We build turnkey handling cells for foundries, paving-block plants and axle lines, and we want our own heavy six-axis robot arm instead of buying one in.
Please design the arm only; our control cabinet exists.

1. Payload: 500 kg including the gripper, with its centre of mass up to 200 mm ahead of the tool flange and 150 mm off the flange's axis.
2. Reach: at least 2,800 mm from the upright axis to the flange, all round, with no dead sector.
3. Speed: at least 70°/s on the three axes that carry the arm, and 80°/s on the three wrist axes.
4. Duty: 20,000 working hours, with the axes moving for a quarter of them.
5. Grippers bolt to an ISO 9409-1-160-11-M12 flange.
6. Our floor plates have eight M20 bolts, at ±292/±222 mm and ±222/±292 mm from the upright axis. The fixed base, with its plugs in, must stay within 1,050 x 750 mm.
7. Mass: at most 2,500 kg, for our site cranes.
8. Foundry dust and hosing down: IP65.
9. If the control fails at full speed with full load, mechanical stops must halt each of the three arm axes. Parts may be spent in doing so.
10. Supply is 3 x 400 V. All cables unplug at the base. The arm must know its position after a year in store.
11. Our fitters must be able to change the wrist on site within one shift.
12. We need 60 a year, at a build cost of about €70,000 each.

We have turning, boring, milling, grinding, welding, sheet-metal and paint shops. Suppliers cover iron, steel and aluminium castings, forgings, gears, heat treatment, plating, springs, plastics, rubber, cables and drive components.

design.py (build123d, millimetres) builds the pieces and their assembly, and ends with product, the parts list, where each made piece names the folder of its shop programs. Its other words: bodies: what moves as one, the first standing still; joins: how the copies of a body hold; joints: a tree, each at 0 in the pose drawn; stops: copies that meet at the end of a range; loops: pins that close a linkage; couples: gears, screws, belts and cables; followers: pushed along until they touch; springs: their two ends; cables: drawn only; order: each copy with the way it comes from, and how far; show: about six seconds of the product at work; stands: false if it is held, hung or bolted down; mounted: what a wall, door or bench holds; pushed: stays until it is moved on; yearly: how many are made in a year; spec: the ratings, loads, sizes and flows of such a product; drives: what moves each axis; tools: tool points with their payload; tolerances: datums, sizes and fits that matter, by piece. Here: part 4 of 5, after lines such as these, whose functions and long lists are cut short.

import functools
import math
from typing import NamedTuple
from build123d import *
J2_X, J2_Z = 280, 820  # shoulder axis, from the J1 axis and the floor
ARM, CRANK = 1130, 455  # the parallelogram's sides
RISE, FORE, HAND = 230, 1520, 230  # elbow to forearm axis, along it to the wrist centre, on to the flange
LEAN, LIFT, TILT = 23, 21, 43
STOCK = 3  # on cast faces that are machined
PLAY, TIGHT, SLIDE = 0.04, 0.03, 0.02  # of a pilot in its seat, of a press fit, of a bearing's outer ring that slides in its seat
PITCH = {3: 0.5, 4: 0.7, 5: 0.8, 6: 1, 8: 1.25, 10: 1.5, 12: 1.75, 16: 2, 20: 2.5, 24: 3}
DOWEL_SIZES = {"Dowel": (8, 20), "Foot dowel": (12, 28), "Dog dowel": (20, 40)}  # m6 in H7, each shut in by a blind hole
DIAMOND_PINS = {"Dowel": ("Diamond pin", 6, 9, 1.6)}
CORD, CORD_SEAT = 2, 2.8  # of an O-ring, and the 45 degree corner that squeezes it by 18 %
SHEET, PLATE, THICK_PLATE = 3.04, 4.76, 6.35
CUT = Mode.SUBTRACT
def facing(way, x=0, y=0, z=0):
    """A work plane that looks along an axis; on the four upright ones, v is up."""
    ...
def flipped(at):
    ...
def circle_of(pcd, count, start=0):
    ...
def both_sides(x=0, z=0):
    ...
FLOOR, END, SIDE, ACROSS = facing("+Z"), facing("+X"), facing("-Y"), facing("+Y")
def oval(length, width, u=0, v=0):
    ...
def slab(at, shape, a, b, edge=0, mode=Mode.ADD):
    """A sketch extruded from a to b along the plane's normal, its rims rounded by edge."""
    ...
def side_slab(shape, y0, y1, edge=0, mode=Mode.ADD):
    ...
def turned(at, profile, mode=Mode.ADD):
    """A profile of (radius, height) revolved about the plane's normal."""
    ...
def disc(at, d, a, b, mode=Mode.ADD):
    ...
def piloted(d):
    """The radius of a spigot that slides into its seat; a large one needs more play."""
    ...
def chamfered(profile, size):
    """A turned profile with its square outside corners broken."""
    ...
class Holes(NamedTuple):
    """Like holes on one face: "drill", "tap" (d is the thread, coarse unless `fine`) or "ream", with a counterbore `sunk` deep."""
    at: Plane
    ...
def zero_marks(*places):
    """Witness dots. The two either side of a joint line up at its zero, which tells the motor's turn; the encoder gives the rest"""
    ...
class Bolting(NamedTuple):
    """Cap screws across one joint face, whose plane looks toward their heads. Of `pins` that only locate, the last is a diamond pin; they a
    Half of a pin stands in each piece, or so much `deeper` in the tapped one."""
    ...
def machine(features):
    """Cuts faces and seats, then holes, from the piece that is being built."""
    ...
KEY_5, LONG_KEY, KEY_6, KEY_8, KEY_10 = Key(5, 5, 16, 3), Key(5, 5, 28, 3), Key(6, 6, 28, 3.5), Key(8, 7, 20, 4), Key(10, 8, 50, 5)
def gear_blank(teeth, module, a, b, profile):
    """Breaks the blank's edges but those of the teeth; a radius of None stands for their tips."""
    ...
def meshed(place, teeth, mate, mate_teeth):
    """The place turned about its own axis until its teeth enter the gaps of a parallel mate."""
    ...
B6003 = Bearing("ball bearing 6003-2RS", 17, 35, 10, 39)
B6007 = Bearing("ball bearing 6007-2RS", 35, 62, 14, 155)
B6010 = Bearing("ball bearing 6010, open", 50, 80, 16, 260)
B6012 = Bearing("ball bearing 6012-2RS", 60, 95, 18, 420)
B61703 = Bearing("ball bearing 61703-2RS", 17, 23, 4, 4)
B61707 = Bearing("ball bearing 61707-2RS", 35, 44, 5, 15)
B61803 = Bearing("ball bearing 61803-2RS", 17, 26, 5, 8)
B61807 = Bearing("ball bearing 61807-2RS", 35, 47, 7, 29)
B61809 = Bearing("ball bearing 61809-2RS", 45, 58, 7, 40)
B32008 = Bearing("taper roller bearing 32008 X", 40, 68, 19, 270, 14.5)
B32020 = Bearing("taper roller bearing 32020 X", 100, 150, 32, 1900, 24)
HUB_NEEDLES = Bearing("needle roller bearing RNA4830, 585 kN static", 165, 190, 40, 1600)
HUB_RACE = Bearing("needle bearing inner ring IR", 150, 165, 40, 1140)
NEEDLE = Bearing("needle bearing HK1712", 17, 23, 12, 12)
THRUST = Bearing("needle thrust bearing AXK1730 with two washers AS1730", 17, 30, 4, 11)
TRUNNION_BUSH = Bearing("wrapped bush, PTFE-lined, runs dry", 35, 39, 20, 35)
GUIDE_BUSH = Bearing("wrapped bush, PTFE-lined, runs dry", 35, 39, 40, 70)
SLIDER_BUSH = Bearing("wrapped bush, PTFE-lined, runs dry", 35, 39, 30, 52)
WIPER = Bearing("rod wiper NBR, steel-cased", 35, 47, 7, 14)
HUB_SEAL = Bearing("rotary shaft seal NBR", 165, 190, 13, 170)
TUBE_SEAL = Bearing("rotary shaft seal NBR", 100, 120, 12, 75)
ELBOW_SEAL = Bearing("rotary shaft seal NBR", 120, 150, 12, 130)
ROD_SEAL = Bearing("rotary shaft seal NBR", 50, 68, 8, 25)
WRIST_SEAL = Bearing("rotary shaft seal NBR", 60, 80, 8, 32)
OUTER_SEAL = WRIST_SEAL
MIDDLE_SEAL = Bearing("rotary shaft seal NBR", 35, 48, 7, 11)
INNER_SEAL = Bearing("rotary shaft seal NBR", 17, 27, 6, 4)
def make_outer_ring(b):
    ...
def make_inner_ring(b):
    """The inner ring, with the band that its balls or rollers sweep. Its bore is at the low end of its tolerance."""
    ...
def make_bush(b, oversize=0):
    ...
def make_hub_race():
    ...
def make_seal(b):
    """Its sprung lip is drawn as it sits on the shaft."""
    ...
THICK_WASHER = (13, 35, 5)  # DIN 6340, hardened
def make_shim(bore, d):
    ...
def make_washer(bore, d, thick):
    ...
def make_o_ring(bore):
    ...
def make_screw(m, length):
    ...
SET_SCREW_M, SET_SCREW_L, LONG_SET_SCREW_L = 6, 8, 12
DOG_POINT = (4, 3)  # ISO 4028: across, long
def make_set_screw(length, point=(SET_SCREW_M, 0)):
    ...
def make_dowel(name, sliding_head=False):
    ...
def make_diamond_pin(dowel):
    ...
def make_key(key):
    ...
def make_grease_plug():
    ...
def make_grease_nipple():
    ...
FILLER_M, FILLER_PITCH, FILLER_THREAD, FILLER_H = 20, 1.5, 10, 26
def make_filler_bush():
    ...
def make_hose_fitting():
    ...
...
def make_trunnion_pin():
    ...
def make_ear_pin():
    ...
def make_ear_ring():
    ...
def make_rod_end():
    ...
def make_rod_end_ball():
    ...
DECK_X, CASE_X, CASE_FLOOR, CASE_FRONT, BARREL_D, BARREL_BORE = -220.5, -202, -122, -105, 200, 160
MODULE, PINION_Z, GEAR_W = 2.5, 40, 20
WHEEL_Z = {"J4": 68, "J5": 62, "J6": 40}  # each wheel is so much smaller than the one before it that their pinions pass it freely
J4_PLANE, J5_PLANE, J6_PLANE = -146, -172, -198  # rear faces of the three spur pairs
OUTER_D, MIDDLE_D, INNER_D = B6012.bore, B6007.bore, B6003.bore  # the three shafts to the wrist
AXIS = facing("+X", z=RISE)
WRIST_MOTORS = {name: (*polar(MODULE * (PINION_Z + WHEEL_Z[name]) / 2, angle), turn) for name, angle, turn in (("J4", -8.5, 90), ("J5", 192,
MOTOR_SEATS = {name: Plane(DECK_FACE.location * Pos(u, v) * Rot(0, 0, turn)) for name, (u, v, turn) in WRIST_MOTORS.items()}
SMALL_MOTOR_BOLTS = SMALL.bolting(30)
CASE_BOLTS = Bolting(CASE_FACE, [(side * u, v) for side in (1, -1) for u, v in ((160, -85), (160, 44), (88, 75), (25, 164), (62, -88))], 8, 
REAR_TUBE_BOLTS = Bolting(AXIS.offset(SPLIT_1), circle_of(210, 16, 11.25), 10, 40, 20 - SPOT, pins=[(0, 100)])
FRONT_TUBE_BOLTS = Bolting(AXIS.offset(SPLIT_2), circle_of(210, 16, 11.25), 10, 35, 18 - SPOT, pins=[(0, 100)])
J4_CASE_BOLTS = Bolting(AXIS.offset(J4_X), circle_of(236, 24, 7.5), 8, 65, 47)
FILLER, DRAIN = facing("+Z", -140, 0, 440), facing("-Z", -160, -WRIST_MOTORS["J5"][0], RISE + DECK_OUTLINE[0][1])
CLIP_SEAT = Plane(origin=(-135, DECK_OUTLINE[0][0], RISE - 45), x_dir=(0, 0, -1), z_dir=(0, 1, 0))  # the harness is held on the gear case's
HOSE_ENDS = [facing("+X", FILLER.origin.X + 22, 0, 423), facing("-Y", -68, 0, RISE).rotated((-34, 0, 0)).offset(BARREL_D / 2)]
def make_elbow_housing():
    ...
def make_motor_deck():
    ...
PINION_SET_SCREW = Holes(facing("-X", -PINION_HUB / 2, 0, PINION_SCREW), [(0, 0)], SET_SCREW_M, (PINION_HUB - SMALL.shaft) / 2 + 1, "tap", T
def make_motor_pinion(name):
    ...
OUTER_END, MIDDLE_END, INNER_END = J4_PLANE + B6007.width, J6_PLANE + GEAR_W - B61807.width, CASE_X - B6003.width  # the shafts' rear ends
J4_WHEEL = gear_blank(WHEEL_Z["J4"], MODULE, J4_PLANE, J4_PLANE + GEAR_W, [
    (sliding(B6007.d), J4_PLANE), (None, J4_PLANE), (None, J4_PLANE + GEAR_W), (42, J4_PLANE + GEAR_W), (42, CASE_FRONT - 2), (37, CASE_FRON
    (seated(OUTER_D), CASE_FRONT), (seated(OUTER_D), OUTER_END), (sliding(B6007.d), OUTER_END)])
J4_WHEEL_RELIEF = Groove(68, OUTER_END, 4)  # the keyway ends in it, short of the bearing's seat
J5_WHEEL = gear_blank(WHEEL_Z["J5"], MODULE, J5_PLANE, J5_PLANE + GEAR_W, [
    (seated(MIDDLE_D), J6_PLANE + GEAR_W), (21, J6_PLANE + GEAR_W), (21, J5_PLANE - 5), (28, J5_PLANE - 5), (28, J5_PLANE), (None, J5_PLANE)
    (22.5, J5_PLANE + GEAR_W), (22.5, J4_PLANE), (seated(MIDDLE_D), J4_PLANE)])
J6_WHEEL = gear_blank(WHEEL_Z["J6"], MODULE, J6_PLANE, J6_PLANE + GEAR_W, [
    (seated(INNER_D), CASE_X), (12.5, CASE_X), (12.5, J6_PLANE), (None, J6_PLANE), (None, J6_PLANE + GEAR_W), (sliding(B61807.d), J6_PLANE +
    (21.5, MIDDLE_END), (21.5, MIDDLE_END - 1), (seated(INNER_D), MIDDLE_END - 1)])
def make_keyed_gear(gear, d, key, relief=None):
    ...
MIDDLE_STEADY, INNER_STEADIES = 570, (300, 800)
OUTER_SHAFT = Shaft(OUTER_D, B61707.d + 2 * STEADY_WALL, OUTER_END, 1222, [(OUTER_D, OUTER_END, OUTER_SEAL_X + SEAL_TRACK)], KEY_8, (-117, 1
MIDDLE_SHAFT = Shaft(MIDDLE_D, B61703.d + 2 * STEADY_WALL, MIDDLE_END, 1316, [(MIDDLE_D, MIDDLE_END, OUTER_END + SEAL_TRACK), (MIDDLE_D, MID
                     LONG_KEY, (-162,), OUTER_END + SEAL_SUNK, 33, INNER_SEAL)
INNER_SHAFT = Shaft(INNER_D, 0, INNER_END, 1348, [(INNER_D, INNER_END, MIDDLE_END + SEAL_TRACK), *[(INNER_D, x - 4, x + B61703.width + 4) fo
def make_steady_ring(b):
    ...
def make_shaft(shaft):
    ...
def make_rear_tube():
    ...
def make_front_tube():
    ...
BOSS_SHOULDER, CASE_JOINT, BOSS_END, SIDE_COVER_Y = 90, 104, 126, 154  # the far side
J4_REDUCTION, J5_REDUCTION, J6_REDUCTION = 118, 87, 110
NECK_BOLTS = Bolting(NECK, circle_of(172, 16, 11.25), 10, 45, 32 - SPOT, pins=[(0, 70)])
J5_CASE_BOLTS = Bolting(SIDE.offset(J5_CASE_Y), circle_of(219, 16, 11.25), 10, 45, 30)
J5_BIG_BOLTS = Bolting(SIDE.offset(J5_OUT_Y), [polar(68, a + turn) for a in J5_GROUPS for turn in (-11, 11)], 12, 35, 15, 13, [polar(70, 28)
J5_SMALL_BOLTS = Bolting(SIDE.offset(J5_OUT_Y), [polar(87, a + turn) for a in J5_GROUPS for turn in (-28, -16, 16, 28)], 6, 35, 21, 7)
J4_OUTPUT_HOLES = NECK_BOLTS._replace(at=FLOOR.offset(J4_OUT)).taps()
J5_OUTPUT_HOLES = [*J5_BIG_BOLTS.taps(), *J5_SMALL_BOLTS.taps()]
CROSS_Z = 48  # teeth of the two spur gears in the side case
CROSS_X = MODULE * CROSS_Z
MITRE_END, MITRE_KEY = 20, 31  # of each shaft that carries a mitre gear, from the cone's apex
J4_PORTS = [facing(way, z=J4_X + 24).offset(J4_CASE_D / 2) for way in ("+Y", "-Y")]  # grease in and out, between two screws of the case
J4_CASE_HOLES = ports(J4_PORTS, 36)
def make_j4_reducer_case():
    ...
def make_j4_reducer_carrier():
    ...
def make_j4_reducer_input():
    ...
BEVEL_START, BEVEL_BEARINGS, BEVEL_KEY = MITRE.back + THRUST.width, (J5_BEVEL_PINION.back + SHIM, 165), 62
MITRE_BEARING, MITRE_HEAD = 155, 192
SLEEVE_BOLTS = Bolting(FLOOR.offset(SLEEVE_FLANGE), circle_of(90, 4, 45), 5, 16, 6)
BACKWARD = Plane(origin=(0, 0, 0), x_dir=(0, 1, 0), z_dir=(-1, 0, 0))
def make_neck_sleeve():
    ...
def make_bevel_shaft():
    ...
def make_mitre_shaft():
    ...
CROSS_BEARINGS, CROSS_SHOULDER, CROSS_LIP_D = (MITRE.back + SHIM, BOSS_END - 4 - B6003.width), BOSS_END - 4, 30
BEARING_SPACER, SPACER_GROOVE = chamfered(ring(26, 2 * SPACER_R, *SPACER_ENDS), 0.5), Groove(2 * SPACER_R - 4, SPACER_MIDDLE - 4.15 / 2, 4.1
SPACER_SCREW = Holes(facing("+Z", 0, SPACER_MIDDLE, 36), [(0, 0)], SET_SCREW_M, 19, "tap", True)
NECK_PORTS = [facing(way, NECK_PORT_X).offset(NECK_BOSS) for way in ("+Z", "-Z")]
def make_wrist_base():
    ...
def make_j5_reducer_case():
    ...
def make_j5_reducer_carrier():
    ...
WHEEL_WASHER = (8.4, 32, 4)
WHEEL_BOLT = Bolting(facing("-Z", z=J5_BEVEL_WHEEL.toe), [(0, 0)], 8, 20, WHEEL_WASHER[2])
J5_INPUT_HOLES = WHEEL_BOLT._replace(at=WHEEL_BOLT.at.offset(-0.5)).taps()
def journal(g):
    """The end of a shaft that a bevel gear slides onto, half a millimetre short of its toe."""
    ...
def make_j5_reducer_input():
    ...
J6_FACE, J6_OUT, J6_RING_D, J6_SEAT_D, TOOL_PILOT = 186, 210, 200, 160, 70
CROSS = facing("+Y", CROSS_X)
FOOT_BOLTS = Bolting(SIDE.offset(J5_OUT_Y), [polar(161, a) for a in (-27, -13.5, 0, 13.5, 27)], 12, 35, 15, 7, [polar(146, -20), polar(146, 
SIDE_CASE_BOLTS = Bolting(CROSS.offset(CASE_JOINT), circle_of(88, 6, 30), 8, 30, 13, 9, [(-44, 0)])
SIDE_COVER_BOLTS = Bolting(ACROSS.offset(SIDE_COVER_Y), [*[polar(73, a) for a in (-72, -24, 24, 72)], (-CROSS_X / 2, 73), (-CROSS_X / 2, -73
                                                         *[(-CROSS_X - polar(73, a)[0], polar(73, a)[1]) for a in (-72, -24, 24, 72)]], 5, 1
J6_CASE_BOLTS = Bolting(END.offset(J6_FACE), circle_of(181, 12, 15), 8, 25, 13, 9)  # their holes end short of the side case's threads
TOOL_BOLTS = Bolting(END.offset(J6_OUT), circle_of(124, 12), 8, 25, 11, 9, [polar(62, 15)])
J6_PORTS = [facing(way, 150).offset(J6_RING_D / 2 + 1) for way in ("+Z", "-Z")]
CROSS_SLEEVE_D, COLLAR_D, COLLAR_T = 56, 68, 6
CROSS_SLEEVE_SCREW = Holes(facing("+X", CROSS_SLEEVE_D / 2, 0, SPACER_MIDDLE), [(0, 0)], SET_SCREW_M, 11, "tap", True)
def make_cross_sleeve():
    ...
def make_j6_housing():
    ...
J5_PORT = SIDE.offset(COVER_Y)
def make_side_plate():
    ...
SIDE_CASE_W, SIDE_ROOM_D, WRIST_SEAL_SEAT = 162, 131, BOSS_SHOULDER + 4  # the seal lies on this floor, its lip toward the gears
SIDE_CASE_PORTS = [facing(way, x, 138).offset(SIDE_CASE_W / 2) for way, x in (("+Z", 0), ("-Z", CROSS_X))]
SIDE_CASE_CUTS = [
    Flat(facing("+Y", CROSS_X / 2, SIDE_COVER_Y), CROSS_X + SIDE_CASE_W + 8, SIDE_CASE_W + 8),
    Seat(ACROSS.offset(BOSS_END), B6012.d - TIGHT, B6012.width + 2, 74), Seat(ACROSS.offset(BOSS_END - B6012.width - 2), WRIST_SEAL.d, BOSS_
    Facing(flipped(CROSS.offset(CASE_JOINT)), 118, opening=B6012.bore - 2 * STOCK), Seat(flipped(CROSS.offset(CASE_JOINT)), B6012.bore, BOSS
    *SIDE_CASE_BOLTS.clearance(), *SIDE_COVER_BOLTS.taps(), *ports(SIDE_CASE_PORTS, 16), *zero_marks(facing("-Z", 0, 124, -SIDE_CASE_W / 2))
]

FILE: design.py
@functools.cache
def side_case_casting():
    with BuildPart() as case:
        side_slab(oval(CROSS_X + SIDE_CASE_W, SIDE_CASE_W, CROSS_X / 2), CASE_JOINT + 3, SIDE_COVER_Y + STOCK)
        fillet(case.faces().sort_by(Axis.Y)[0].edges(), 10)
        turned(ACROSS, [(0, BOSS_SHOULDER + 1), (54, BOSS_SHOULDER + 1, 4), (57, CASE_JOINT + 6), (0, CASE_JOINT + 6)])
        disc(CROSS, 114, CASE_JOINT - STOCK, CASE_JOINT + 6)
        for at, bore in ((ACROSS, 74), (CROSS, B6012.bore - 2 * STOCK)):
            turned(at, [(0, 80), (bore / 2, 80), (bore / 2, BOSS_END), (SIDE_ROOM_D / 2, BOSS_END, 3), (SIDE_ROOM_D / 2, 170), (0, 170)], CUT)
    return case.part


def make_side_case():
    with BuildPart() as case:
        add(side_case_casting())
        machine(SIDE_CASE_CUTS)
    return case.part


def make_side_cover():
    with BuildPart() as cover:
        slab(FLOOR, oval(CROSS_X + SIDE_CASE_W, SIDE_CASE_W, -CROSS_X / 2), 0, SHEET)
        machine(SIDE_COVER_BOLTS._replace(at=FLOOR).clearance(SHEET))
    return cover.part


def make_side_gasket():
    with BuildPart() as gasket:
        slab(FLOOR, oval(CROSS_X + SIDE_CASE_W, SIDE_CASE_W, -CROSS_X / 2), 0, COVER_GASKET)
        slab(FLOOR, oval(CROSS_X + SIDE_ROOM_D, SIDE_ROOM_D, -CROSS_X / 2), 0, COVER_GASKET, mode=CUT)
        machine(SIDE_COVER_BOLTS._replace(at=FLOOR).clearance(COVER_GASKET))
    return gasket.part


# A cross gear slides onto its key, and one screw clamps it and the bearing against the shaft's shoulder
CROSS_TEETH, GEAR_WASHER = (BOSS_END + 4, BOSS_END + 4 + GEAR_W), (6.4, 25, 3)
GEAR_RECESS = GEAR_WASHER[1] / 2 + 1
GEAR_BOLT = Bolting(FLOOR.offset(CROSS_TEETH[1] - 6), [(0, 0)], 6, 16, GEAR_WASHER[2])
CROSS_GEAR = gear_blank(CROSS_Z, MODULE, *CROSS_TEETH, [
    (INNER_D / 2, CROSS_SHOULDER), (13, CROSS_SHOULDER), (13, CROSS_TEETH[0]), (None, CROSS_TEETH[0]), (None, CROSS_TEETH[1]),
    (GEAR_RECESS, CROSS_TEETH[1]), (GEAR_RECESS, GEAR_BOLT.at.origin.Z), (INNER_D / 2, GEAR_BOLT.at.origin.Z)])
WRIST_SHAFT_END, WRIST_KEYS, GEAR_SEAT = GEAR_BOLT.at.origin.Z - 0.5, (MITRE_KEY, 133), INNER_D - SLIDE
WRIST_SHAFT = chamfered([(0, MITRE_END), (INNER_D / 2, MITRE_END), (INNER_D / 2, CROSS_BEARINGS[0] + B6003.width), (10.5, CROSS_BEARINGS[0] + B6003.width), (10.5, CROSS_BEARINGS[1]),
                         (GEAR_SEAT / 2, CROSS_BEARINGS[1]), (GEAR_SEAT / 2, WRIST_SHAFT_END), (0, WRIST_SHAFT_END)], 0.5)
WRIST_SHAFT_HOLES = GEAR_BOLT._replace(at=FLOOR.offset(WRIST_SHAFT_END)).taps()


def make_wrist_shaft():
    with BuildPart() as shaft:
        turned(FLOOR, WRIST_SHAFT)
        for z in WRIST_KEYS:
            KEY_5.in_shaft(INNER_D, z)
        machine(WRIST_SHAFT_HOLES)
    return shaft.part


def make_bearing_spacer():
    with BuildPart() as spacer:
        turned(FLOOR, BEARING_SPACER)
        SPACER_GROOVE.outside()
    return spacer.part


def make_j6_reducer_case():
    rear, front = J6_FACE - 34, J6_FACE + J6_CASE_BOLTS.grip + J6_CASE_BOLTS.sunk
    with BuildPart() as part:
        turned(END, [(71.1, rear), (J6_SEAT_D / 2 - 1, rear), (piloted(J6_SEAT_D), rear + 1), (piloted(J6_SEAT_D), J6_FACE), (J6_RING_D / 2, J6_FACE), (J6_RING_D / 2, front), (71.1, front), *race(71, 165, 190, True)[::-1]])
        machine(J6_CASE_BOLTS.clearance())
    return part.part


def make_j6_reducer_carrier():
    rear, stub = J6_FACE - 33, CROSS_X + MITRE.back
    with BuildPart() as part:
        turned(END, [(12.6, stub + 1), (24, stub + 1), (28, rear), (71, rear), *race(71, 165, 190, False), (71, J6_OUT), (piloted(TOOL_PILOT), J6_OUT), (piloted(TOOL_PILOT), J6_OUT + 4), (0, J6_OUT + 4),
                     (0, 200.1), *race(12.5, 175, 200, True)[2::-1]])
        machine(TOOL_BOLTS.taps())
    return part.part


MITRE_BOLT = GEAR_BOLT._replace(at=facing("-Z", z=MITRE.toe))
J6_INPUT_HOLES = MITRE_BOLT._replace(at=MITRE_BOLT.at.offset(-0.5)).taps()


def make_j6_reducer_input():
    with BuildPart() as part:
        turned(FLOOR, [*journal(MITRE), (12.5, MITRE.back), *race(12.5, 175 - CROSS_X, 200 - CROSS_X, False)[:3], (0, 200 - CROSS_X)])
        KEY_5.in_shaft(INNER_D, MITRE_KEY, Mode.ADD)
        machine(J6_INPUT_HOLES)
    return part.part


# ISO 9409-1-160-11-M12: pitch circle 160, pilot 100 H7, one dowel hole 12 H7
TOOL_FLANGE = chamfered([(0, J6_OUT + 5), (TOOL_PILOT / 2, J6_OUT + 5), (TOOL_PILOT / 2, J6_OUT), (J6_RING_D / 2, J6_OUT), (J6_RING_D / 2, HAND), (50, HAND), (50, HAND - 8), (0, HAND - 8)], 1)
TOOL_HOLES = [*TOOL_BOLTS._replace(at=FLOOR.offset(J6_OUT)).clearance(), Holes(FLOOR.offset(HAND), circle_of(160, 12, 105)[1:], 12, HAND - J6_OUT, "tap", True),
              Holes(FLOOR.offset(HAND), circle_of(160, 12, 105)[:1], 12, HAND - J6_OUT, "ream", True), *zero_marks(facing("+Y", 0, J6_RING_D / 2, (J6_OUT + HAND) / 2))]


def make_tool_flange():
    with BuildPart() as flange:
        turned(FLOOR, TOOL_FLANGE)
        machine(TOOL_HOLES)
    return flange.part


# ================================================================ Where each link stands
HOME = Location()
SHOULDER = Pos(J2_X, 0, J2_Z)
AT_ARM = SHOULDER * Rot(0, -LEAN, 0)
AT_CRANK = SHOULDER * Rot(0, -LIFT, 0)
AT_ROD = Pos((AT_CRANK * Pos(-CRANK, 0, 0)).position) * Rot(0, -LEAN, 0)
AT_ELBOW = Pos((AT_ARM * Pos(0, 0, ARM)).position) * Rot(0, -LIFT, 0)
AT_WRIST = AT_ELBOW * Pos(FORE, 0, RISE)
AT_HAND = AT_WRIST * Rot(0, TILT, 0)
AT_CAN = Pos(TRUNNION_X, BALANCER_Y, J2_Z) * Rot(0, 90 + BALANCER_DIP, 0)
AT_SPRINGS = [AT_CAN * Pos(0, 0, PISTON_AT - PISTON_DISH + step) for *_, step in SPRINGS.values()]
AT_AXIS, AT_J6 = AT_ELBOW * AXIS.location, AT_HAND * END.location
AT_PANEL = BOX_FACE.offset(GASKET_LEFT * PANEL_GASKET).location
AT_BULKHEAD = facing("+X", *BULKHEAD).location
AT_LINERS = [facing("-Z", z=TUBE_FOOT).location, Pos(0, 0, TUBE_TOP)]
AT_LUGS = [at.location for at in both_sides(*STOP_BAR)]  # near, far
AT_CRUSH_TUBES = [flipped(at.offset(LUG_Y[0])).location for at in both_sides(*STOP_BAR)]
AT_PADS = [at * Pos(0, 0, y) for y in (PAD_Y, LUG_Y[0] - CLAMP_T) for at in AT_LUGS]
AT_SOCKETS = [AT_PANEL * at.location for at in SOCKETS]

AT_EARTHS = [*[at.location for at in EARTH_BOSSES], AT_ARM * ARM_EARTH.location]
AT_STUD = AT_PANEL * PLATE_EARTH.location
AT_EARTH_LUGS = [*AT_EARTHS, AT_STUD * Pos(0, 0, STUD_WASHER[2])]
AT_CELLS = [AT_PANEL * at.location for at in CELL_SEATS]
AT_BOARD = BOARD_FACE.offset(STANDOFF).location
AT_CHEEKS = [at.location for at in CHEEKS]  # near: J3; far: J2
AT_CARRIERS = [AT_CRANK * SIDE.location, AT_ARM * ACROSS.location]
AT_MAIN_MOTORS = [J1_MOTOR.location, *[at * Pos(0, 0, MOTOR_Y) for at in AT_CHEEKS[::-1]]]  # J1, J2, J3
AT_ENCODER_PLUGS = [AT_MAIN_MOTORS[0] * Rot(0, 0, 180), *AT_MAIN_MOTORS[1:]]
AT_SMALL_MOTORS = [AT_ELBOW * at.location for at in MOTOR_SEATS.values()]  # J4, J5, J6
AT_J1_PINION = meshed(Pos(*J1_MOTOR_XY), J1_PINION_Z, HOME, J1_WHEEL_Z)
AT_PINIONS = [meshed(AT_AXIS * Pos(-u, v), PINION_Z, AT_AXIS, teeth) for (u, v, _), teeth in zip(WRIST_MOTORS.values(), WHEEL_Z.values())]
AT_J1_ROTOR = AT_J1_PINION * Pos(0, 0, J1_MOTOR_Z)
AT_HUB = AT_ARM * ACROSS.offset(HUB_BEARING_Y).location
AT_BUFFERS, AT_BLOCKS = [AT_ARM * BUFFER_PAD.location, CRANK_BUFFER.location], [at.location for at in J2_BUFFERS]
AT_J3_BLOCKS = [AT_ARM * at.location for at in J3_BUFFERS]
AT_CLIPS = [AT_ELBOW * CLIP_SEAT.location, STAND_CLIP.location, AT_ARM * ARM_CLIP.location]
AT_INLET = AT_ARM * INLET.location
AT_ELBOW_PIVOT = [AT_ELBOW * at.location for at in both_sides()]
AT_LINK_PIVOTS = [link * at.location for link in (AT_CRANK, AT_ELBOW) for at in both_sides(-CRANK)]  # lower near and far, upper near and far
AT_EAR = AT_ARM * facing("+Y", -EAR_R).location
AT_EYE = AT_CAN * Pos(0, 0, EYE_AT)
AT_TRUNNIONS = [Pos(0, BALANCER_Y, 0) * at.location for at in YOKE_AXIS]
HALF_MITRE = 180 / MITRE.teeth
AT_SHAFT_ENDS = AT_WRIST * BACKWARD.location
AT_J5_INPUT = AT_WRIST * SIDE.location * Rot(0, 0, 180 + 180 / J5_BEVEL_WHEEL.teeth)
AT_IDLER = AT_WRIST * ACROSS.location * Rot(0, 0, HALF_MITRE)
AT_CROSS = meshed(AT_HAND * CROSS.location, CROSS_Z, AT_IDLER, CROSS_Z)
CROSS_TURN = ((AT_HAND * CROSS.location).inverse() * AT_CROSS).orientation.Z
AT_J6_INPUT = AT_HAND * facing("+X", CROSS_X).location * Rot(0, 0, HALF_MITRE - CROSS_TURN)
AT_CROSS_SLEEVE = AT_HAND * CROSS.location
along = lambda frame, *heights: [frame * Pos(0, 0, z) for z in heights]
BALL_BEARINGS = {
    "Bearing 6003": (B6003, along(AT_AXIS, INNER_END) + along(AT_IDLER, *CROSS_BEARINGS) + along(AT_CROSS, *CROSS_BEARINGS)),
    "Bearing 6007": (B6007, along(AT_AXIS, J4_PLANE) + along(AT_SHAFT_ENDS, BEVEL_BEARINGS[0])),
    "Bearing 6010": (B6010, along(AT_J1_PINION, DOME_ROOM)),
    "Bearing 6012": (B6012, along(AT_WRIST * ACROSS.location, BOSS_END - B6012.width - 2) + along(AT_AXIS, CASE_FRONT)),
    "Bearing 61703": (B61703, along(AT_AXIS, *INNER_STEADIES)),
    "Bearing 61707": (B61707, along(AT_AXIS, MIDDLE_STEADY)),
    "Bearing 61803": (B61803, along(AT_SHAFT_ENDS, MITRE_BEARING)),
    "Bearing 61807": (B61807, along(AT_AXIS, MIDDLE_END) + along(AT_PINIONS[0], CASE_FLOOR) + along(AT_PINIONS[1], CASE_FLOOR)),
    "Bearing 61809": (B61809, along(AT_SHAFT_ENDS, BEVEL_BEARINGS[1])),
}
AT_SET_SCREWS = [at * facing("-X", -servo.shaft / 2, 0, hole.at.origin.Z).location for at, servo, hole in  # J1 to J6
                 [(AT_J1_PINION, MAIN, J1_SET_SCREW), *[(at, MAIN, INPUT_SET_SCREW) for at in AT_CHEEKS[::-1]], *[(at, SMALL, PINION_SET_SCREW) for at in AT_PINIONS]]]
AT_SPACER_SCREWS = [frame * hole.at.offset(SPACER_GROOVE.d / 2 - r).location for frame, hole, r in
                    ((AT_WRIST, SPACER_SCREW, SPACER_SCREW.at.origin.Z), (AT_CROSS_SLEEVE, CROSS_SLEEVE_SCREW, CROSS_SLEEVE_D / 2))]
AT_SIDE_COVER = AT_HAND * SIDE_COVER_BOLTS.at.location
AT_HOSE_ENDS = [AT_ELBOW * at.location for at in HOSE_ENDS]
PLUGS = [(body, frame * at.location) for body, frame, places in (
    ("turret", HOME, [J1_INLET, DOME_PORT, PEDESTAL_PORT]), *[("turret", at, PLATE_PORTS) for at in AT_CHEEKS], ("lower arm", AT_ARM, ARM_PORTS), ("link rod", AT_ROD, ROD_PORTS),
    ("upper arm", AT_ELBOW, [DRAIN]), ("upper arm", AT_AXIS, J4_PORTS), ("wrist", AT_WRIST, NECK_PORTS), ("hand", AT_HAND, [J5_PORT, *J6_PORTS, *SIDE_CASE_PORTS])) for at in places]

# Each set of cap screws: its joint, and for each place of it the frame and the body
# All are of class 12.9 from M6 up, and all but the earth screws go in with thread lock, which also seals those whose holes open into the box or a grease room
# Machined joints of grease rooms that have no rubber between them are closed with liquid gasket
SCREWS = {
    "Carrier screw": (CARRIER_BOLTS, [(HOME, "base")]),
    "Tube screw": (TUBE_BOLTS, [(HOME, "base")]),
    "Panel screw": (PANEL_BOLTS, [(HOME, "base")]),
    "Socket screw": (SOCKET_BOLTS, [(at, "base") for at in AT_SOCKETS]),
    "Bulkhead screw": (BULKHEAD_BOLTS, [(AT_BULKHEAD, "base")]),
    "Board screw": (Bolting(FLOOR, BOARD_HOLES, 3, 6, BOARD_T), [(AT_BOARD, "base")]),
    "Earth screw": (EARTH_BOLT, list(zip(AT_EARTHS, ("base", "base", "lower arm")))),
    "Stop screw": (STOP_BOLT, [(at, "base") for at in AT_LUGS]),
    "Switch screw": (SWITCH_BOLTS, [(HOME, "base")]),
    "Centre gear screw": (CENTRE_GEAR_BOLTS, [(HOME, "J1 input")]),
    "Deck screw": (DECK_BOLTS, [(HOME, "turret")]),
    "Wall screw": (WALL_BOLTS, [(HOME, "turret")]),
    "Dog screw": (DOG_BOLTS, [(HOME, "turret")]),
    "Stand screw": (STAND_BOLTS, [(HOME, "turret")]),
    "Bracket screw": (BRACKET_BOLTS, [(HOME, "turret")]),
    "Block screw": (BLOCK_BOLTS, [(at, "lower arm") for at in AT_J3_BLOCKS]),
    "End screw": (END_BOLT, [(AT_J1_ROTOR, "J1 rotor")]),
    "Main motor screw": (MAIN_MOTOR_BOLTS, [(at, "turret") for at in AT_MAIN_MOTORS]),
    "Ring screw": (RING_BOLTS, [(at, "turret") for at in AT_CHEEKS]),
    "Output screw": (OUTPUT_BOLTS, list(zip(AT_CARRIERS, ("crank", "lower arm")))),
    "Yoke screw": (YOKE_BOLTS, [(HOME, "turret")]),
    "Heel screw": (HEEL_BOLTS, [(HOME, "turret")]),
    "Trunnion screw": (TRUNNION_BOLTS, [(at, "turret") for at in AT_TRUNNIONS]),
    "Lid screw": (LID_BOLTS, [(AT_CAN, "balancer can")]),
    "Piston screw": (PISTON_BOLT, [(AT_CAN * Pos(0, 0, PISTON_AT), "balancer rod")]),
    "Rod end screw": (EYE_BOLT, [(AT_EAR, "lower arm")]),
    "Hatch screw": (HATCH_BOLTS, [(AT_ARM * HATCH.location, "lower arm")]),
    "Inlet screw": (INLET_BOLTS, [(AT_INLET, "lower arm")]),
    "Oval cover screw": (HAND_HOLE_BOLTS, [(AT_ARM * HAND_HOLE.location, "lower arm")]),
    "Front cover screw": (FRONT_HATCH_BOLTS, [(AT_ARM * FRONT_HATCH.location, "lower arm")]),
    "Weight screw": (WEIGHT_BOLTS, [(AT_CRANK, "crank")]),
    "Elbow cap screw": (ELBOW.bolts, [(at, "upper arm") for at in AT_ELBOW_PIVOT]),
    "Link cap screw": (LINK.bolts, list(zip(AT_LINK_PIVOTS, ("crank", "crank", "upper arm", "upper arm")))),
    "Motor deck screw": (CASE_BOLTS, [(AT_ELBOW, "upper arm")]),
    "Wrist motor screw": (SMALL_MOTOR_BOLTS, [(at, "upper arm") for at in AT_SMALL_MOTORS]),
    "Clip screw": (CLIP_BOLT, list(zip(AT_CLIPS, ("upper arm", "turret", "lower arm")))),
    "Rear tube screw": (REAR_TUBE_BOLTS, [(AT_ELBOW, "upper arm")]),
    "Front tube screw": (FRONT_TUBE_BOLTS, [(AT_ELBOW, "upper arm")]),
    "J4 case screw": (J4_CASE_BOLTS, [(AT_ELBOW, "upper arm")]),
    "Neck screw": (NECK_BOLTS, [(AT_WRIST, "wrist")]),
    "Sleeve screw": (SLEEVE_BOLTS, [(AT_SHAFT_ENDS, "wrist")]),
    "Cross gear screw": (GEAR_BOLT, [(AT_IDLER, "idler"), (AT_CROSS, "cross shaft")]),
    "Bevel wheel screw": (WHEEL_BOLT, [(AT_J5_INPUT, "J5 input")]),
    "Mitre gear screw": (MITRE_BOLT, [(AT_J6_INPUT, "J6 input")]),
    "J5 case screw": (J5_CASE_BOLTS, [(AT_WRIST, "wrist")]),
    "J5 inner screw": (J5_BIG_BOLTS, [(AT_HAND, "hand")]),
    "J5 outer screw": (J5_SMALL_BOLTS, [(AT_HAND, "hand")]),
    "Foot screw": (FOOT_BOLTS, [(AT_HAND, "hand")]),
    "Side case screw": (SIDE_CASE_BOLTS, [(AT_HAND, "hand")]),
    "Side cover screw": (SIDE_COVER_BOLTS, [(AT_HAND, "hand")]),
    "J6 case screw": (J6_CASE_BOLTS, [(AT_HAND, "hand")]),
    "Tool flange screw": (TOOL_BOLTS, [(AT_HAND, "flange")]),
}
DOWELS = {piece: [(name, k, frame * place) for name, (joint, frames) in SCREWS.items() for k, (frame, _) in enumerate(frames) for kind, place in joint.dowels() if kind == piece]
          for piece in (*DOWEL_SIZES, *[name for name, *_ in DIAMOND_PINS.values()])}


def screws(name):
    joint, frames = SCREWS[name]
    return copies(make_screw(joint.m, joint.length), [frame * head for frame, _ in frames for head in joint.heads()])


def copies(piece, places, shift=0):
    return [piece.moved(place * Pos(0, 0, shift)) for place in places]


def outward(seal, places, face):
    """Seals whose lips point the way that their places look, with their open side at `face`."""
    return copies(make_seal(seal), [place * Pos(0, 0, face) * Rot(180, 0, 0) for place in places])


def keys_at(key, d, at, *heights):
    return copies(make_key(key), [at * key.place(d, z).location for z in heights])


def keys_of(shaft, at):
    return keys_at(shaft.key, shaft.d, at, *shaft.keys)


def ball_rings(name, make):
    b, places = BALL_BEARINGS[name]
    return copies(make(b), places)


if __name__ == "__main__":
    assembly = Compound(children=[
        HOME * make_base(),  # Base-1
        AT_BULKHEAD * Pos(0, 0, -RUBBER / 2) * make_bulkhead(),  # Bulkhead-1
        AT_BULKHEAD * Pos(0, 0, -BULKHEAD_LEFT / 2 - THICK_PLATE) * make_bulkhead_plate(),  # Bulkhead plate-1
        AT_BULKHEAD * Pos(0, 0, BULKHEAD_LEFT / 2) * make_nut_plate(),  # Nut plate-1
        AT_PANEL * Pos(0, 0, -(1 + GASKET_LEFT) * PANEL_GASKET / 2) * make_panel_gasket(),  # Panel gasket-1
        AT_PANEL * make_connector_plate(),  # Connector plate-1
        *copies(make_base_socket(), AT_SOCKETS[:3]),  # Power socket
        *copies(make_base_plug(), AT_SOCKETS[:3]),  # Power plug
        AT_SOCKETS[3] * make_base_socket(),  # Signal socket-1
        AT_SOCKETS[3] * make_base_plug(),  # Signal plug-1
        *copies(make_cell_holder(), AT_CELLS),  # Cell holder
        *copies(make_cell(), AT_CELLS, CELL_FLOOR),  # Cell
        *copies(make_cell_cap(), AT_CELLS),  # Cell cap
        AT_STUD * make_weld_stud(),  # Earth stud-1
        AT_STUD * make_washer(*STUD_WASHER),  # Stud washer-1
        AT_EARTH_LUGS[-1] * Pos(0, 0, EARTH_BOLT.grip) * make_nut(STUD_M, 10, NUT_H),  # Earth nut-1
        *copies(make_earth_lug(), AT_EARTH_LUGS),  # Earth lug
        *copies(make_washer(*LOCK_WASHER), AT_EARTH_LUGS, EARTH_LUG_T),  # Lock washer
        *copies(make_standoff(), [at.location for at in BOARD_BOSSES.places()]),  # Standoff
        AT_BOARD * make_encoder_board(),  # Encoder board-1
        SWITCH_BOLTS.at.location * make_zone_switch(),  # Zone switch-1
        GLAND_SEAT.location * make_cable_gland(SWITCH_LEAD),  # Cable gland-1
        HOME * make_cable_tube(),  # Cable tube-1
        *copies(make_tube_liner(), AT_LINERS),  # Tube liner
        HOME * make_clamp_stand(),  # Clamp stand-1
        *copies(make_harness_clamp(), along(HOME, CLAMP_Z, CLAMP_Z + CLAMP_T)),  # Harness clamp
        HOME * make_clip_bracket(),  # Clip bracket-1
        HOME * make_stop_slider(),  # Stop slider-1
        *copies(make_bush(SLIDER_BUSH, TIGHT), AT_LUGS),  # Slider bush
        AT_LUGS[0] * make_stop_bar(),  # Stop bar-1
        *copies(make_crush_tube(J1_CRUSH), AT_CRUSH_TUBES),  # Crush tube
        *copies(make_stop_pad(), AT_PADS),  # Stop pad
        HOME * make_j1_reducer_carrier(),  # J1 reducer carrier-1
        HOME * make_j1_reducer_case(),  # J1 reducer case-1
        HOME * make_j1_reducer_input(),  # J1 reducer input-1
        HOME * make_centre_gear(),  # Centre gear-1
        AT_J1_PINION * make_j1_pinion(),  # J1 pinion-1
        *copies(make_end_washer(), [AT_J1_ROTOR * END_BOLT.at.location, *[at.location for at in LUG_FACES]]),  # End washer
        HOME * make_turret(),  # Turret-1
        HOME * make_turret_dog(),  # Turret dog-1
        Pos(0, 0, DOME_TOP - STAND_SPIGOT - TUBE_SEAL.width - 0.5) * make_seal(TUBE_SEAL),  # Tube seal-1
        *copies(make_motor_flange(MAIN), AT_MAIN_MOTORS),  # Main motor flange
        *copies(make_motor_stator(MAIN), AT_MAIN_MOTORS),  # Main motor stator
        *copies(make_motor_brake(MAIN), AT_MAIN_MOTORS),  # Main motor brake
        *copies(make_motor_encoder(MAIN), AT_MAIN_MOTORS),  # Main motor encoder
        *copies(make_power_plug(MAIN), AT_MAIN_MOTORS),  # Main motor power plug
        *copies(make_encoder_plug(MAIN), AT_ENCODER_PLUGS),  # Main motor encoder plug
        *copies(make_motor_rotor(MAIN), [AT_J1_ROTOR, *AT_MAIN_MOTORS[1:]]),  # Main motor rotor
        *copies(make_o_ring(round(MAIN.pilot)), AT_MAIN_MOTORS, -CORD / 2),  # Main motor O-ring
        AT_CHEEKS[1] * make_shoulder_reducer_case(),  # J2 reducer case-1
        AT_CARRIERS[1] * make_shoulder_reducer_carrier(),  # J2 reducer carrier-1
        AT_CHEEKS[1] * make_shoulder_reducer_input(),  # J2 reducer input-1
        AT_CHEEKS[0] * make_shoulder_reducer_case(),  # J3 reducer case-1
        AT_CARRIERS[0] * make_shoulder_reducer_carrier(),  # J3 reducer carrier-1
        AT_CHEEKS[0] * make_shoulder_reducer_input(),  # J3 reducer input-1
        *copies(make_motor_plate(), AT_CHEEKS),  # Motor plate
        AT_ARM * make_lower_arm(),  # Lower arm-1
        AT_ARM * HATCH.location * make_hatch_cover(),  # Hatch cover-1
        AT_ARM * HAND_HOLE.location * make_oval_cover(),  # Oval cover-1
        AT_ARM * FRONT_HATCH.location * make_front_cover(),  # Front cover-1
        AT_ARM * ARM_EXIT.location * make_grommet(),  # Grommet-1
        AT_INLET * Pos(0, 0, (BULKHEAD_LEFT - RUBBER) / 2) * make_inlet_block(),  # Inlet block-1
        AT_INLET * Pos(0, 0, BULKHEAD_LEFT) * make_inlet_plate(),  # Inlet plate-1
        *copies(make_buffer(), AT_BUFFERS),  # Buffer
        *copies(make_buffer_block(), AT_BLOCKS),  # Buffer block
        *copies(make_crush_tube(J2_CRUSH), AT_BLOCKS),  # J2 crush tube
        *copies(make_j3_buffer_block(), AT_J3_BLOCKS),  # J3 buffer block
        AT_HUB * make_bush(HUB_NEEDLES),  # Hub bearing outer-1
        AT_HUB * make_hub_race(),  # Hub bearing inner-1

        AT_ARM * ACROSS.offset(0.5 - HUB_GAP).location * make_seal(HUB_SEAL),  # Hub seal-1
        AT_CRANK * make_crank(),  # Crank-1
        AT_CRANK * make_counterweight(),  # Counterweight-1
        AT_ROD * make_link_rod(),  # Link rod-1
        *copies(make_link_pin(), AT_LINK_PIVOTS[::2]),  # Link pin
        *copies(make_link_cap(), AT_LINK_PIVOTS),  # Link cap
        *copies(make_outer_ring(B32008), AT_LINK_PIVOTS, LINK.shoulder),  # Link bearing cup
        *copies(make_inner_ring(B32008), AT_LINK_PIVOTS, LINK.shoulder),  # Link bearing cone
        *copies(make_shim(B32008.bore, ROD_SEAL.bore), AT_LINK_PIVOTS, LINK.shoulder + B32008.width),  # Link shim
        *outward(ROD_SEAL, AT_LINK_PIVOTS, LINK.eye - 1),  # Link seal
        AT_ELBOW_PIVOT[0] * make_elbow_pin(),  # Elbow pin-1
        *copies(make_elbow_cap(), AT_ELBOW_PIVOT),  # Elbow cap
        *copies(make_outer_ring(B32020), AT_ELBOW_PIVOT, ELBOW.shoulder),  # Elbow bearing cup
        *copies(make_inner_ring(B32020), AT_ELBOW_PIVOT, ELBOW.shoulder),  # Elbow bearing cone
        *copies(make_shim(B32020.bore, ELBOW_SEAL.bore), AT_ELBOW_PIVOT, ELBOW.shoulder + B32020.width),  # Elbow shim
        *outward(ELBOW_SEAL, AT_ELBOW_PIVOT, ELBOW.eye - 1),  # Elbow seal
        HOME * make_balancer_yoke(),  # Balancer yoke-1
        AT_CAN * make_balancer_can(),  # Balancer can-1
        AT_CAN * LID_BOLTS.at.location * make_balancer_lid(),  # Balancer lid-1
        AT_CAN * Pos(0, 0, CAN_FRONT - WIPER.width - 1.5 - GUIDE_BUSH.width) * make_bush(GUIDE_BUSH, TIGHT),  # Guide bush-1
        *outward(WIPER, [AT_CAN], CAN_FRONT),  # Wiper
        AT_CAN * Pos(0, 0, PISTON_AT) * make_balancer_piston(),  # Balancer piston-1
        AT_CAN * Pos(0, 0, PISTON_AT) * make_piston_bush(),  # Piston bush-1
        AT_CAN * Pos(0, 0, PISTON_AT) * make_balancer_rod(),  # Balancer rod-1
        AT_SPRINGS[0] * make_spring("Outer spring"),  # Outer spring-1
        AT_SPRINGS[1] * make_spring("Middle spring"),  # Middle spring-1
        AT_SPRINGS[2] * make_spring("Inner spring"),  # Inner spring-1
        *copies(make_trunnion_pin(), AT_TRUNNIONS),  # Trunnion pin
        *copies(make_bush(TRUNNION_BUSH, TIGHT), AT_TRUNNIONS, TRUNNION_BOSS - TRUNNION_BUSH.width),  # Trunnion bush
        AT_EYE * make_rod_end(),  # Rod end-1
        AT_EYE * make_rod_end_ball(),  # Rod end ball-1
        AT_EYE * Pos(0, 0, -EYE_NECK) * make_nut(EYE_M, 1.5 * EYE_M, JAM_NUT),  # Jam nut-1
        AT_EAR * make_ear_pin(),  # Ear pin-1
        AT_EAR * make_ear_ring(),  # Ear ring-1
        *copies(make_washer(*THICK_WASHER), [AT_EAR * EYE_BOLT.at.location]),  # Thick washer
        AT_ELBOW * make_elbow_housing(),  # Elbow housing-1
        AT_ELBOW * make_motor_deck(),  # Motor deck-1
        *copies(make_motor_flange(SMALL), AT_SMALL_MOTORS),  # Wrist motor flange
        *copies(make_motor_stator(SMALL), AT_SMALL_MOTORS),  # Wrist motor stator
        *copies(make_motor_brake(SMALL), AT_SMALL_MOTORS),  # Wrist motor brake
        *copies(make_motor_encoder(SMALL), AT_SMALL_MOTORS),  # Wrist motor encoder
        *copies(make_power_plug(SMALL), AT_SMALL_MOTORS),  # Wrist motor power plug
        *copies(make_encoder_plug(SMALL), AT_SMALL_MOTORS),  # Wrist motor encoder plug
        *copies(make_motor_rotor(SMALL), [at * Pos(0, 0, DECK_X) * Rot(180, 0, 0) for at in AT_PINIONS]),  # Wrist motor rotor
        *copies(make_o_ring(SMALL.pilot), AT_SMALL_MOTORS, -CORD / 2),  # Wrist motor O-ring
        *copies(make_p_clip(), AT_CLIPS),  # P-clip
        AT_PINIONS[0] * make_motor_pinion("J4"),  # J4 pinion-1
        AT_PINIONS[1] * make_motor_pinion("J5"),  # J5 pinion-1
        AT_PINIONS[2] * make_motor_pinion("J6"),  # J6 pinion-1
        *copies(make_set_screw(SET_SCREW_L), AT_SET_SCREWS, SET_SCREW_L),  # Set screw
        AT_AXIS * make_keyed_gear(J4_WHEEL, OUTER_D, KEY_8, J4_WHEEL_RELIEF),  # J4 wheel-1
        AT_AXIS * make_keyed_gear(J5_WHEEL, MIDDLE_D, LONG_KEY),  # J5 wheel-1
        AT_AXIS * make_keyed_gear(J6_WHEEL, INNER_D, KEY_5),  # J6 wheel-1
        AT_AXIS * make_shaft(OUTER_SHAFT),  # Outer shaft-1
        AT_AXIS * make_shaft(MIDDLE_SHAFT),  # Middle shaft-1
        AT_AXIS * make_shaft(INNER_SHAFT),  # Inner shaft-1
        AT_AXIS * Pos(0, 0, OUTER_SHAFT.track) * make_seal(OUTER_SEAL),  # Outer shaft seal-1
        AT_AXIS * Pos(0, 0, MIDDLE_SHAFT.track) * make_seal(MIDDLE_SEAL),  # Middle shaft seal-1
        AT_AXIS * Pos(0, 0, INNER_SHAFT.track) * make_seal(INNER_SEAL),  # Inner shaft seal-1
        *keys_of(OUTER_SHAFT, AT_AXIS) + keys_at(KEY_8, B6007.bore, AT_SHAFT_ENDS, BEVEL_KEY),  # Large key
        *keys_of(MIDDLE_SHAFT, AT_AXIS),  # Long key
        *keys_of(INNER_SHAFT, AT_AXIS) + keys_at(KEY_5, INNER_D, AT_SHAFT_ENDS, MITRE_KEY) + [key for at in (AT_IDLER, AT_CROSS) for key in keys_at(KEY_5, INNER_D, at, *WRIST_KEYS)],  # Small key
        *ball_rings("Bearing 6003", make_outer_ring),  # Bearing 6003 outer
        *ball_rings("Bearing 6003", make_inner_ring),  # Bearing 6003 inner
        *ball_rings("Bearing 6007", make_outer_ring),  # Bearing 6007 outer
        *ball_rings("Bearing 6007", make_inner_ring),  # Bearing 6007 inner
        *ball_rings("Bearing 6010", make_outer_ring),  # Bearing 6010 outer
        *ball_rings("Bearing 6010", make_inner_ring),  # Bearing 6010 inner
        *ball_rings("Bearing 6012", make_outer_ring),  # Bearing 6012 outer
        *ball_rings("Bearing 6012", make_inner_ring),  # Bearing 6012 inner
        *ball_rings("Bearing 61703", make_outer_ring),  # Bearing 61703 outer
        *ball_rings("Bearing 61703", make_inner_ring),  # Bearing 61703 inner
        *ball_rings("Bearing 61703", make_steady_ring),  # Small steady ring
        *ball_rings("Bearing 61707", make_outer_ring),  # Bearing 61707 outer
        *ball_rings("Bearing 61707", make_inner_ring),  # Bearing 61707 inner
        *ball_rings("Bearing 61707", make_steady_ring),  # Large steady ring
        *ball_rings("Bearing 61803", make_outer_ring),  # Bearing 61803 outer
        *ball_rings("Bearing 61803", make_inner_ring),  # Bearing 61803 inner
        *ball_rings("Bearing 61807", make_outer_ring),  # Bearing 61807 outer
        *ball_rings("Bearing 61807", make_inner_ring),  # Bearing 61807 inner
        *ball_rings("Bearing 61809", make_outer_ring),  # Bearing 61809 outer
        *ball_rings("Bearing 61809", make_inner_ring),  # Bearing 61809 inner
        AT_ELBOW * make_rear_tube(),  # Rear tube-1
        AT_ELBOW * make_front_tube(),  # Front tube-1
        AT_AXIS * make_j4_reducer_case(),  # J4 reducer case-1
        AT_AXIS * make_j4_reducer_carrier(),  # J4 reducer carrier-1
        AT_AXIS * make_j4_reducer_input(),  # J4 reducer input-1
        AT_WRIST * make_wrist_base(),  # Wrist base-1
        AT_SHAFT_ENDS * make_neck_sleeve(),  # Neck sleeve-1
        AT_SHAFT_ENDS * make_bevel_shaft(),  # Bevel shaft-1
        AT_SHAFT_ENDS * make_mitre_shaft(),  # Mitre shaft-1
        AT_SHAFT_ENDS * Pos(0, 0, BEVEL_START) * make_bush(NEEDLE),  # Needle bearing-1
        AT_SHAFT_ENDS * Pos(0, 0, MITRE.back) * make_bush(THRUST),  # Thrust bearing-1
        AT_SHAFT_ENDS * Pos(0, 0, J5_BEVEL_PINION.back) * make_shim(B6007.bore, 45),  # Pinion shim-1
        *copies(make_shim(INNER_D, 24), [AT_IDLER, AT_CROSS], MITRE.back),  # Mitre shim
        AT_SHAFT_ENDS * make_bevel(J5_BEVEL_PINION),  # Bevel pinion-1
        AT_J5_INPUT * make_bevel(J5_BEVEL_WHEEL),  # Bevel wheel-1
        *copies(make_bevel(MITRE), [AT_SHAFT_ENDS, AT_IDLER, AT_CROSS, AT_J6_INPUT]),  # Mitre gear
        AT_WRIST * make_j5_reducer_case(),  # J5 reducer case-1
        AT_HAND * make_j5_reducer_carrier(),  # J5 reducer carrier-1
        AT_J5_INPUT * make_j5_reducer_input(),  # J5 reducer input-1
        AT_HAND * make_side_plate(),  # Side plate-1
        AT_HAND * make_j6_housing(),  # J6 housing-1
        AT_HAND * make_side_case(),  # Side case-1
        AT_SIDE_COVER * Pos(0, 0, (GASKET_LEFT - 1) * COVER_GASKET / 2) * make_side_gasket(),  # Side gasket-1
        AT_SIDE_COVER * Pos(0, 0, GASKET_LEFT * COVER_GASKET) * make_side_cover(),  # Side cover-1
        *outward(WRIST_SEAL, [AT_HAND * ACROSS.location], WRIST_SEAL_SEAT + WRIST_SEAL.width),  # Wrist seal
        AT_CROSS_SLEEVE * make_cross_sleeve(),  # Cross sleeve-1
        *copies(make_wrist_shaft(), [AT_IDLER, AT_CROSS]),  # Wrist shaft
        *copies(make_keyed_gear(CROSS_GEAR, INNER_D, KEY_5), [AT_IDLER, AT_CROSS]),  # Cross gear
        *copies(make_washer(*GEAR_WASHER), [AT_IDLER * GEAR_BOLT.at.location, AT_CROSS * GEAR_BOLT.at.location, AT_J6_INPUT * MITRE_BOLT.at.location]),  # Gear washer
        AT_J5_INPUT * WHEEL_BOLT.at.location * make_washer(*WHEEL_WASHER),  # Wheel washer-1
        *copies(make_bearing_spacer(), [AT_IDLER, AT_CROSS]),  # Bearing spacer
        *copies(make_set_screw(LONG_SET_SCREW_L, DOG_POINT), AT_SPACER_SCREWS, LONG_SET_SCREW_L),  # Long set screw
        AT_HAND * make_j6_reducer_case(),  # J6 reducer case-1
        AT_HAND * make_j6_reducer_carrier(),  # J6 reducer carrier-1
        AT_J6_INPUT * make_j6_reducer_input(),  # J6 reducer input-1
        AT_J6 * make_tool_flange(),  # Tool flange-1
        *copies(make_grease_plug(), [place for _, place in PLUGS], -0.5),  # Grease plug
        AT_ELBOW * FILLER.location * make_filler_bush(),  # Filler bush-1
        AT_ELBOW * FILLER.offset(FILLER_H).location * make_grease_nipple(),  # Grease nipple-1
        *copies(make_hose_fitting(), AT_HOSE_ENDS),  # Hose fitting
        *copies(make_dowel("Dowel"), [place for *_, place in DOWELS["Dowel"]]),  # Dowel
        *copies(make_dowel("Foot dowel", sliding_head=True), [place for *_, place in DOWELS["Foot dowel"]]),  # Foot dowel
        *copies(make_diamond_pin("Dowel"), [place for *_, place in DOWELS["Diamond pin"]]),  # Diamond pin
        *copies(make_dowel("Dog dowel"), [place for *_, place in DOWELS["Dog dowel"]]),  # Dog dowel
        *screws("Carrier screw"),  # Carrier screw
        *screws("Tube screw"),  # Tube screw
        *screws("Panel screw"),  # Panel screw
        *screws("Socket screw"),  # Socket screw
        *screws("Bulkhead screw"),  # Bulkhead screw
        *screws("Board screw"),  # Board screw
        *screws("Earth screw"),  # Earth screw
        *screws("Stop screw"),  # Stop screw
        *screws("Switch screw"),  # Switch screw
        *screws("Centre gear screw"),  # Centre gear screw
        *screws("Deck screw"),  # Deck screw
        *screws("Wall screw"),  # Wall screw
        *screws("Dog screw"),  # Dog screw
        *screws("Stand screw"),  # Stand screw
        *screws("Bracket screw"),  # Bracket screw
        *screws("Block screw"),  # Block screw
        *screws("End screw"),  # End screw
        *screws("Main motor screw"),  # Main motor screw
        *screws("Ring screw"),  # Ring screw
        *screws("Output screw"),  # Output screw
        *screws("Yoke screw"),  # Yoke screw
        *screws("Heel screw"),  # Heel screw
        *screws("Trunnion screw"),  # Trunnion screw
        *screws("Lid screw"),  # Lid screw
        *screws("Piston screw"),  # Piston screw
        *screws("Rod end screw"),  # Rod end screw
        *screws("Hatch screw"),  # Hatch screw
        *screws("Inlet screw"),  # Inlet screw
        *screws("Oval cover screw"),  # Oval cover screw
        *screws("Front cover screw"),  # Front cover screw
        *screws("Weight screw"),  # Weight screw
        *screws("Elbow cap screw"),  # Elbow cap screw
        *screws("Link cap screw"),  # Link cap screw
        *screws("Motor deck screw"),  # Motor deck screw
        *screws("Wrist motor screw"),  # Wrist motor screw
        *screws("Clip screw"),  # Clip screw
        *screws("Rear tube screw"),  # Rear tube screw
        *screws("Front tube screw"),  # Front tube screw
        *screws("J4 case screw"),  # J4 case screw
        *screws("Neck screw"),  # Neck screw
        *screws("Sleeve screw"),  # Sleeve screw
        *screws("Cross gear screw"),  # Cross gear screw
        *screws("Bevel wheel screw"),  # Bevel wheel screw
        *screws("Mitre gear screw"),  # Mitre gear screw
        *screws("J5 case screw"),  # J5 case screw
        *screws("J5 inner screw"),  # J5 inner screw
        *screws("J5 outer screw"),  # J5 outer screw
        *screws("Foot screw"),  # Foot screw
        *screws("Side case screw"),  # Side case screw
        *screws("Side cover screw"),  # Side cover screw
        *screws("J6 case screw"),  # J6 case screw
        *screws("Tool flange screw"),  # Tool flange screw
    ])


# ================================================================ Pieces
BLUE, BLACK, BRIGHT = "#2f8cf0 paint", "black paint", "steel"
IRON, GEAR_STEEL, SHAFT_STEEL, C45, S235 = "ductile iron", "case-hardening steel 16MnCr5", "alloy steel 42CrMo4", "steel C45", "mild steel S235"
MADE = {
    "Base": (IRON, BLACK), "Connector plate": (S235, BLACK), "Encoder board": ("FR4", "green plastic"), "Cable tube": (C45, "blackened steel"),
    "Centre gear": (GEAR_STEEL, BRIGHT), "J1 pinion": (GEAR_STEEL, BRIGHT), "Turret": (IRON, BLUE), "Turret dog": (SHAFT_STEEL, "zinc steel"), "Motor plate": (IRON, BLUE),
    "Lower arm": (IRON, BLUE), "Hatch cover": (S235, BLUE), "Oval cover": (S235, BLUE), "Crank": (IRON, BLUE), "Counterweight": ("cast iron", BLACK), "Link rod": (IRON, BLUE),
    "Link pin": (SHAFT_STEEL, BRIGHT), "Link cap": (C45, "nickel steel"), "Elbow pin": (SHAFT_STEEL, "nickel steel"), "Elbow cap": (C45, "nickel steel"),
    "Balancer yoke": (IRON, BLUE), "Balancer can": (IRON, BLACK), "Balancer lid": (S235, BLACK), "Balancer piston": (C45, "blackened steel"),
    "Balancer rod": ("hardened shaft steel", "chrome"), **{name: ("spring steel", BLACK) for name in SPRINGS}, "Trunnion pin": (SHAFT_STEEL, BRIGHT), "Ear pin": (SHAFT_STEEL, BRIGHT),
    "Elbow housing": (IRON, BLUE), "Motor deck": (S235, BLUE),
    **{f"J{k} {gear}": (GEAR_STEEL, BRIGHT) for k in (4, 5, 6) for gear in ("pinion", "wheel")},
    **{name: (SHAFT_STEEL, BRIGHT) for name in ("Outer shaft", "Middle shaft", "Wrist shaft", "Inner shaft", "Bevel shaft")},
    "Rear tube": (IRON, BLUE), "Front tube": (IRON, BLUE), "Wrist base": (IRON, BLUE), "Side plate": ("structural steel S355", BLUE),
    "J6 housing": (IRON, BLUE), "Side case": (IRON, BLUE), "Side cover": (S235, BLUE), "Cross gear": (GEAR_STEEL, BRIGHT), "Bearing spacer": (C45, BRIGHT),
    "Tool flange": (SHAFT_STEEL, "nickel steel"), **{name: ("rubber NBR", "black rubber") for name in ("Harness clamp", "Grommet", "Bulkhead", "Panel gasket", "Side gasket", "Stop pad")},
    **{name: (C45, BRIGHT) for name in ("Neck sleeve", "Cross sleeve", "Mitre shaft", "Piston bush")}, "Stop slider": (C45, "blackened steel"), "Clamp stand": (C45, "blackened steel"),
    "Ear ring": (SHAFT_STEEL, "blackened steel"), "Tube liner": ("acetal (POM)", "black plastic"), "End washer": (S235, "blackened steel"), "Front cover": (S235, BLUE),
    **{f"{size} steady ring": ("rubber NBR", "black rubber") for size in ("Small", "Large")},
    "Stop bar": ("hardened shaft steel", "chrome"), "Crush tube": (S235, BLACK), **{name: (S235, "zinc steel") for name in ("Bulkhead plate", "Nut plate", "Clip bracket", "Inlet plate")},
    "Inlet block": ("rubber NBR", "black rubber"), "J2 crush tube": (S235, BLUE),
}
MAIN_TORQUE, SMALL_TORQUE = 55, 21.5
ROD_END = "rod end M24 x 2, male, right-hand, bore 25, ISO 12240-4 series E, PTFE-lined, 72 kN"
CELL_HOLDER = "panel battery holder 1 x AA with seals and two leads, IP67"


def bought(name, grams, finish=BRIGHT, material="steel", holes=()):
    threads = [thread for group in holes if group.kind == "tap" for thread in group.threads()]
    return {"bought": name, "grams": grams, "finish": finish, "material": material, **({"threads": threads} if threads else {})}


def male(d, length, fine=0):
    return {"threads": [{"male": True, "d": d, "pitch": fine or PITCH[d], "from": (0, 0, length[0]), "to": (0, 0, length[1])}]}


def motor(piece, name, grams, shaft_holes=()):
    parts = {"flange": "#26272b paint", "stator": BLACK, "brake": "#34373d paint", "encoder": "#3f444c plastic", "power plug": "nickel steel", "encoder plug": "nickel steel", "rotor": BRIGHT}
    return {f"{piece} {part}": bought(name, mass, finish, holes=shaft_holes if part == "rotor" else ()) for (part, finish), mass in zip(parts.items(), grams)}


REDUCTION = {"J1": J1_REDUCTION, "J2": 225, "J3": 200, "J4": J4_REDUCTION, "J5": J5_REDUCTION, "J6": J6_REDUCTION}
# A reducer's mean torque is that of a work cycle, weighted by the turns made under each load, for 6000 h at 15 rpm. Standing or slow, it holds up to its start and stop torque.
# The drives' rated torques are those for holding; the controller works out each program's mean, and warns where it is above these
MEAN_TORQUE = {"J1": 8800, "J2": 7800, "J3": 7800, "J4": 2000, "J5": 2000, "J6": 1000}
START_STOP, EMERGENCY = 2.5, 5  # times that when an axis starts or stops, and in an emergency stop, as cycloidal reducers are rated


def reducer(axis, kind, grams, case=(), carrier=(), drive=(), painted=None):
    mean = MEAN_TORQUE[axis]
    name = f"{kind.format(REDUCTION[axis])} and seals, {mean} N m mean, {mean * START_STOP:.0f} N m accelerating, {mean * EMERGENCY} N m momentary"
    return {f"{axis} reducer {part}": bought(name, mass, BLUE if part == painted else BRIGHT, holes=holes) for part, mass, holes in zip(("case", "carrier", "input"), grams, (case, carrier, drive))}


def sized(b):
    return f"{b.name}, {b.bore} x {b.d} x {b.width}"


def bearing(piece, b, parts=("outer", "inner")):
    return {f"{piece} {part}": bought(sized(b), round(b.grams * share), "ground steel", "bearing steel 100Cr6") for part, share in zip(parts, (0.24, 0.76) if b.cup else (0.4, 0.6))}


PIECES = {
    **{name: {"folder": name.lower().replace(" ", "_"), "material": material, "finish": finish} for name, (material, finish) in MADE.items()},
    **motor("Main motor", f"AC servo motor 180 flange, 400 V 8.6 kW, {MAIN_TORQUE} N m at 1500 rpm, 130 N m and 3000 rpm at most, with 24 V brake 72 N m, thermal protector, absolute encoder and plugs",
            (4000, 21000, 7500, 600, 250, 120, 10500), END_BOLT.taps()),
    **motor("Wrist motor", f"AC servo motor 130 flange, 400 V 4.5 kW, {SMALL_TORQUE} N m at 2000 rpm, 54 N m and 3500 rpm at most, with 24 V brake 32 N m, thermal protector, absolute encoder and plugs",
            (1300, 8200, 3000, 400, 160, 100, 3800)),
    **reducer("J1", "hollow cycloidal reducer {}:1 with main bearings for 44 kN m", (64000, 104000, 8000), J1_CASE_HOLES, CARRIER_BOLTS.taps(), CENTRE_GEAR_BOLTS.taps()),
    **reducer("J2", "cycloidal reducer {}:1 with main bearings", (30000, 58000, 2000), drive=[INPUT_SET_SCREW]),
    **reducer("J3", "cycloidal reducer {}:1 with main bearings", (30000, 58000, 2000), drive=[INPUT_SET_SCREW]),
    **reducer("J4", "hollow cycloidal reducer {}:1 with main bearings", (9500, 20000, 1500), J4_CASE_HOLES, J4_OUTPUT_HOLES, painted="carrier"),
    **reducer("J5", "cycloidal reducer {}:1 with input shaft, main bearings", (7000, 16500, 900), carrier=J5_OUTPUT_HOLES, drive=J5_INPUT_HOLES),
    **reducer("J6", "cycloidal reducer {}:1 with input shaft, main bearings", (3000, 6800, 300), carrier=TOOL_BOLTS.taps(), drive=J6_INPUT_HOLES),
    "Bevel pinion": bought("bevel gear, module 2.5, 28 teeth, case-hardened and lapped", 520),
    "Bevel wheel": bought("bevel gear, module 2.5, 42 teeth, case-hardened and lapped", 760),
    "Mitre gear": bought("mitre bevel gear, module 2.5, 20 teeth, case-hardened and lapped", 150),
    **bearing("Link bearing", B32008, ("cup", "cone")), **bearing("Elbow bearing", B32020, ("cup", "cone")),
    **{piece: entry for name, (b, _) in BALL_BEARINGS.items() for piece, entry in bearing(name, b).items()},
    # A needle bearing's cup or washers and its needles are drawn as one ring
    **{name: bought(sized(b), b.grams, "ground steel", "bearing steel 100Cr6")
       for name, b in (("Needle bearing", NEEDLE), ("Thrust bearing", THRUST), ("Hub bearing outer", HUB_NEEDLES), ("Hub bearing inner", HUB_RACE))},
    **{name: bought(sized(b), b.grams, "bronze", "bronze") for name, b in (("Guide bush", GUIDE_BUSH), ("Trunnion bush", TRUNNION_BUSH), ("Slider bush", SLIDER_BUSH))},
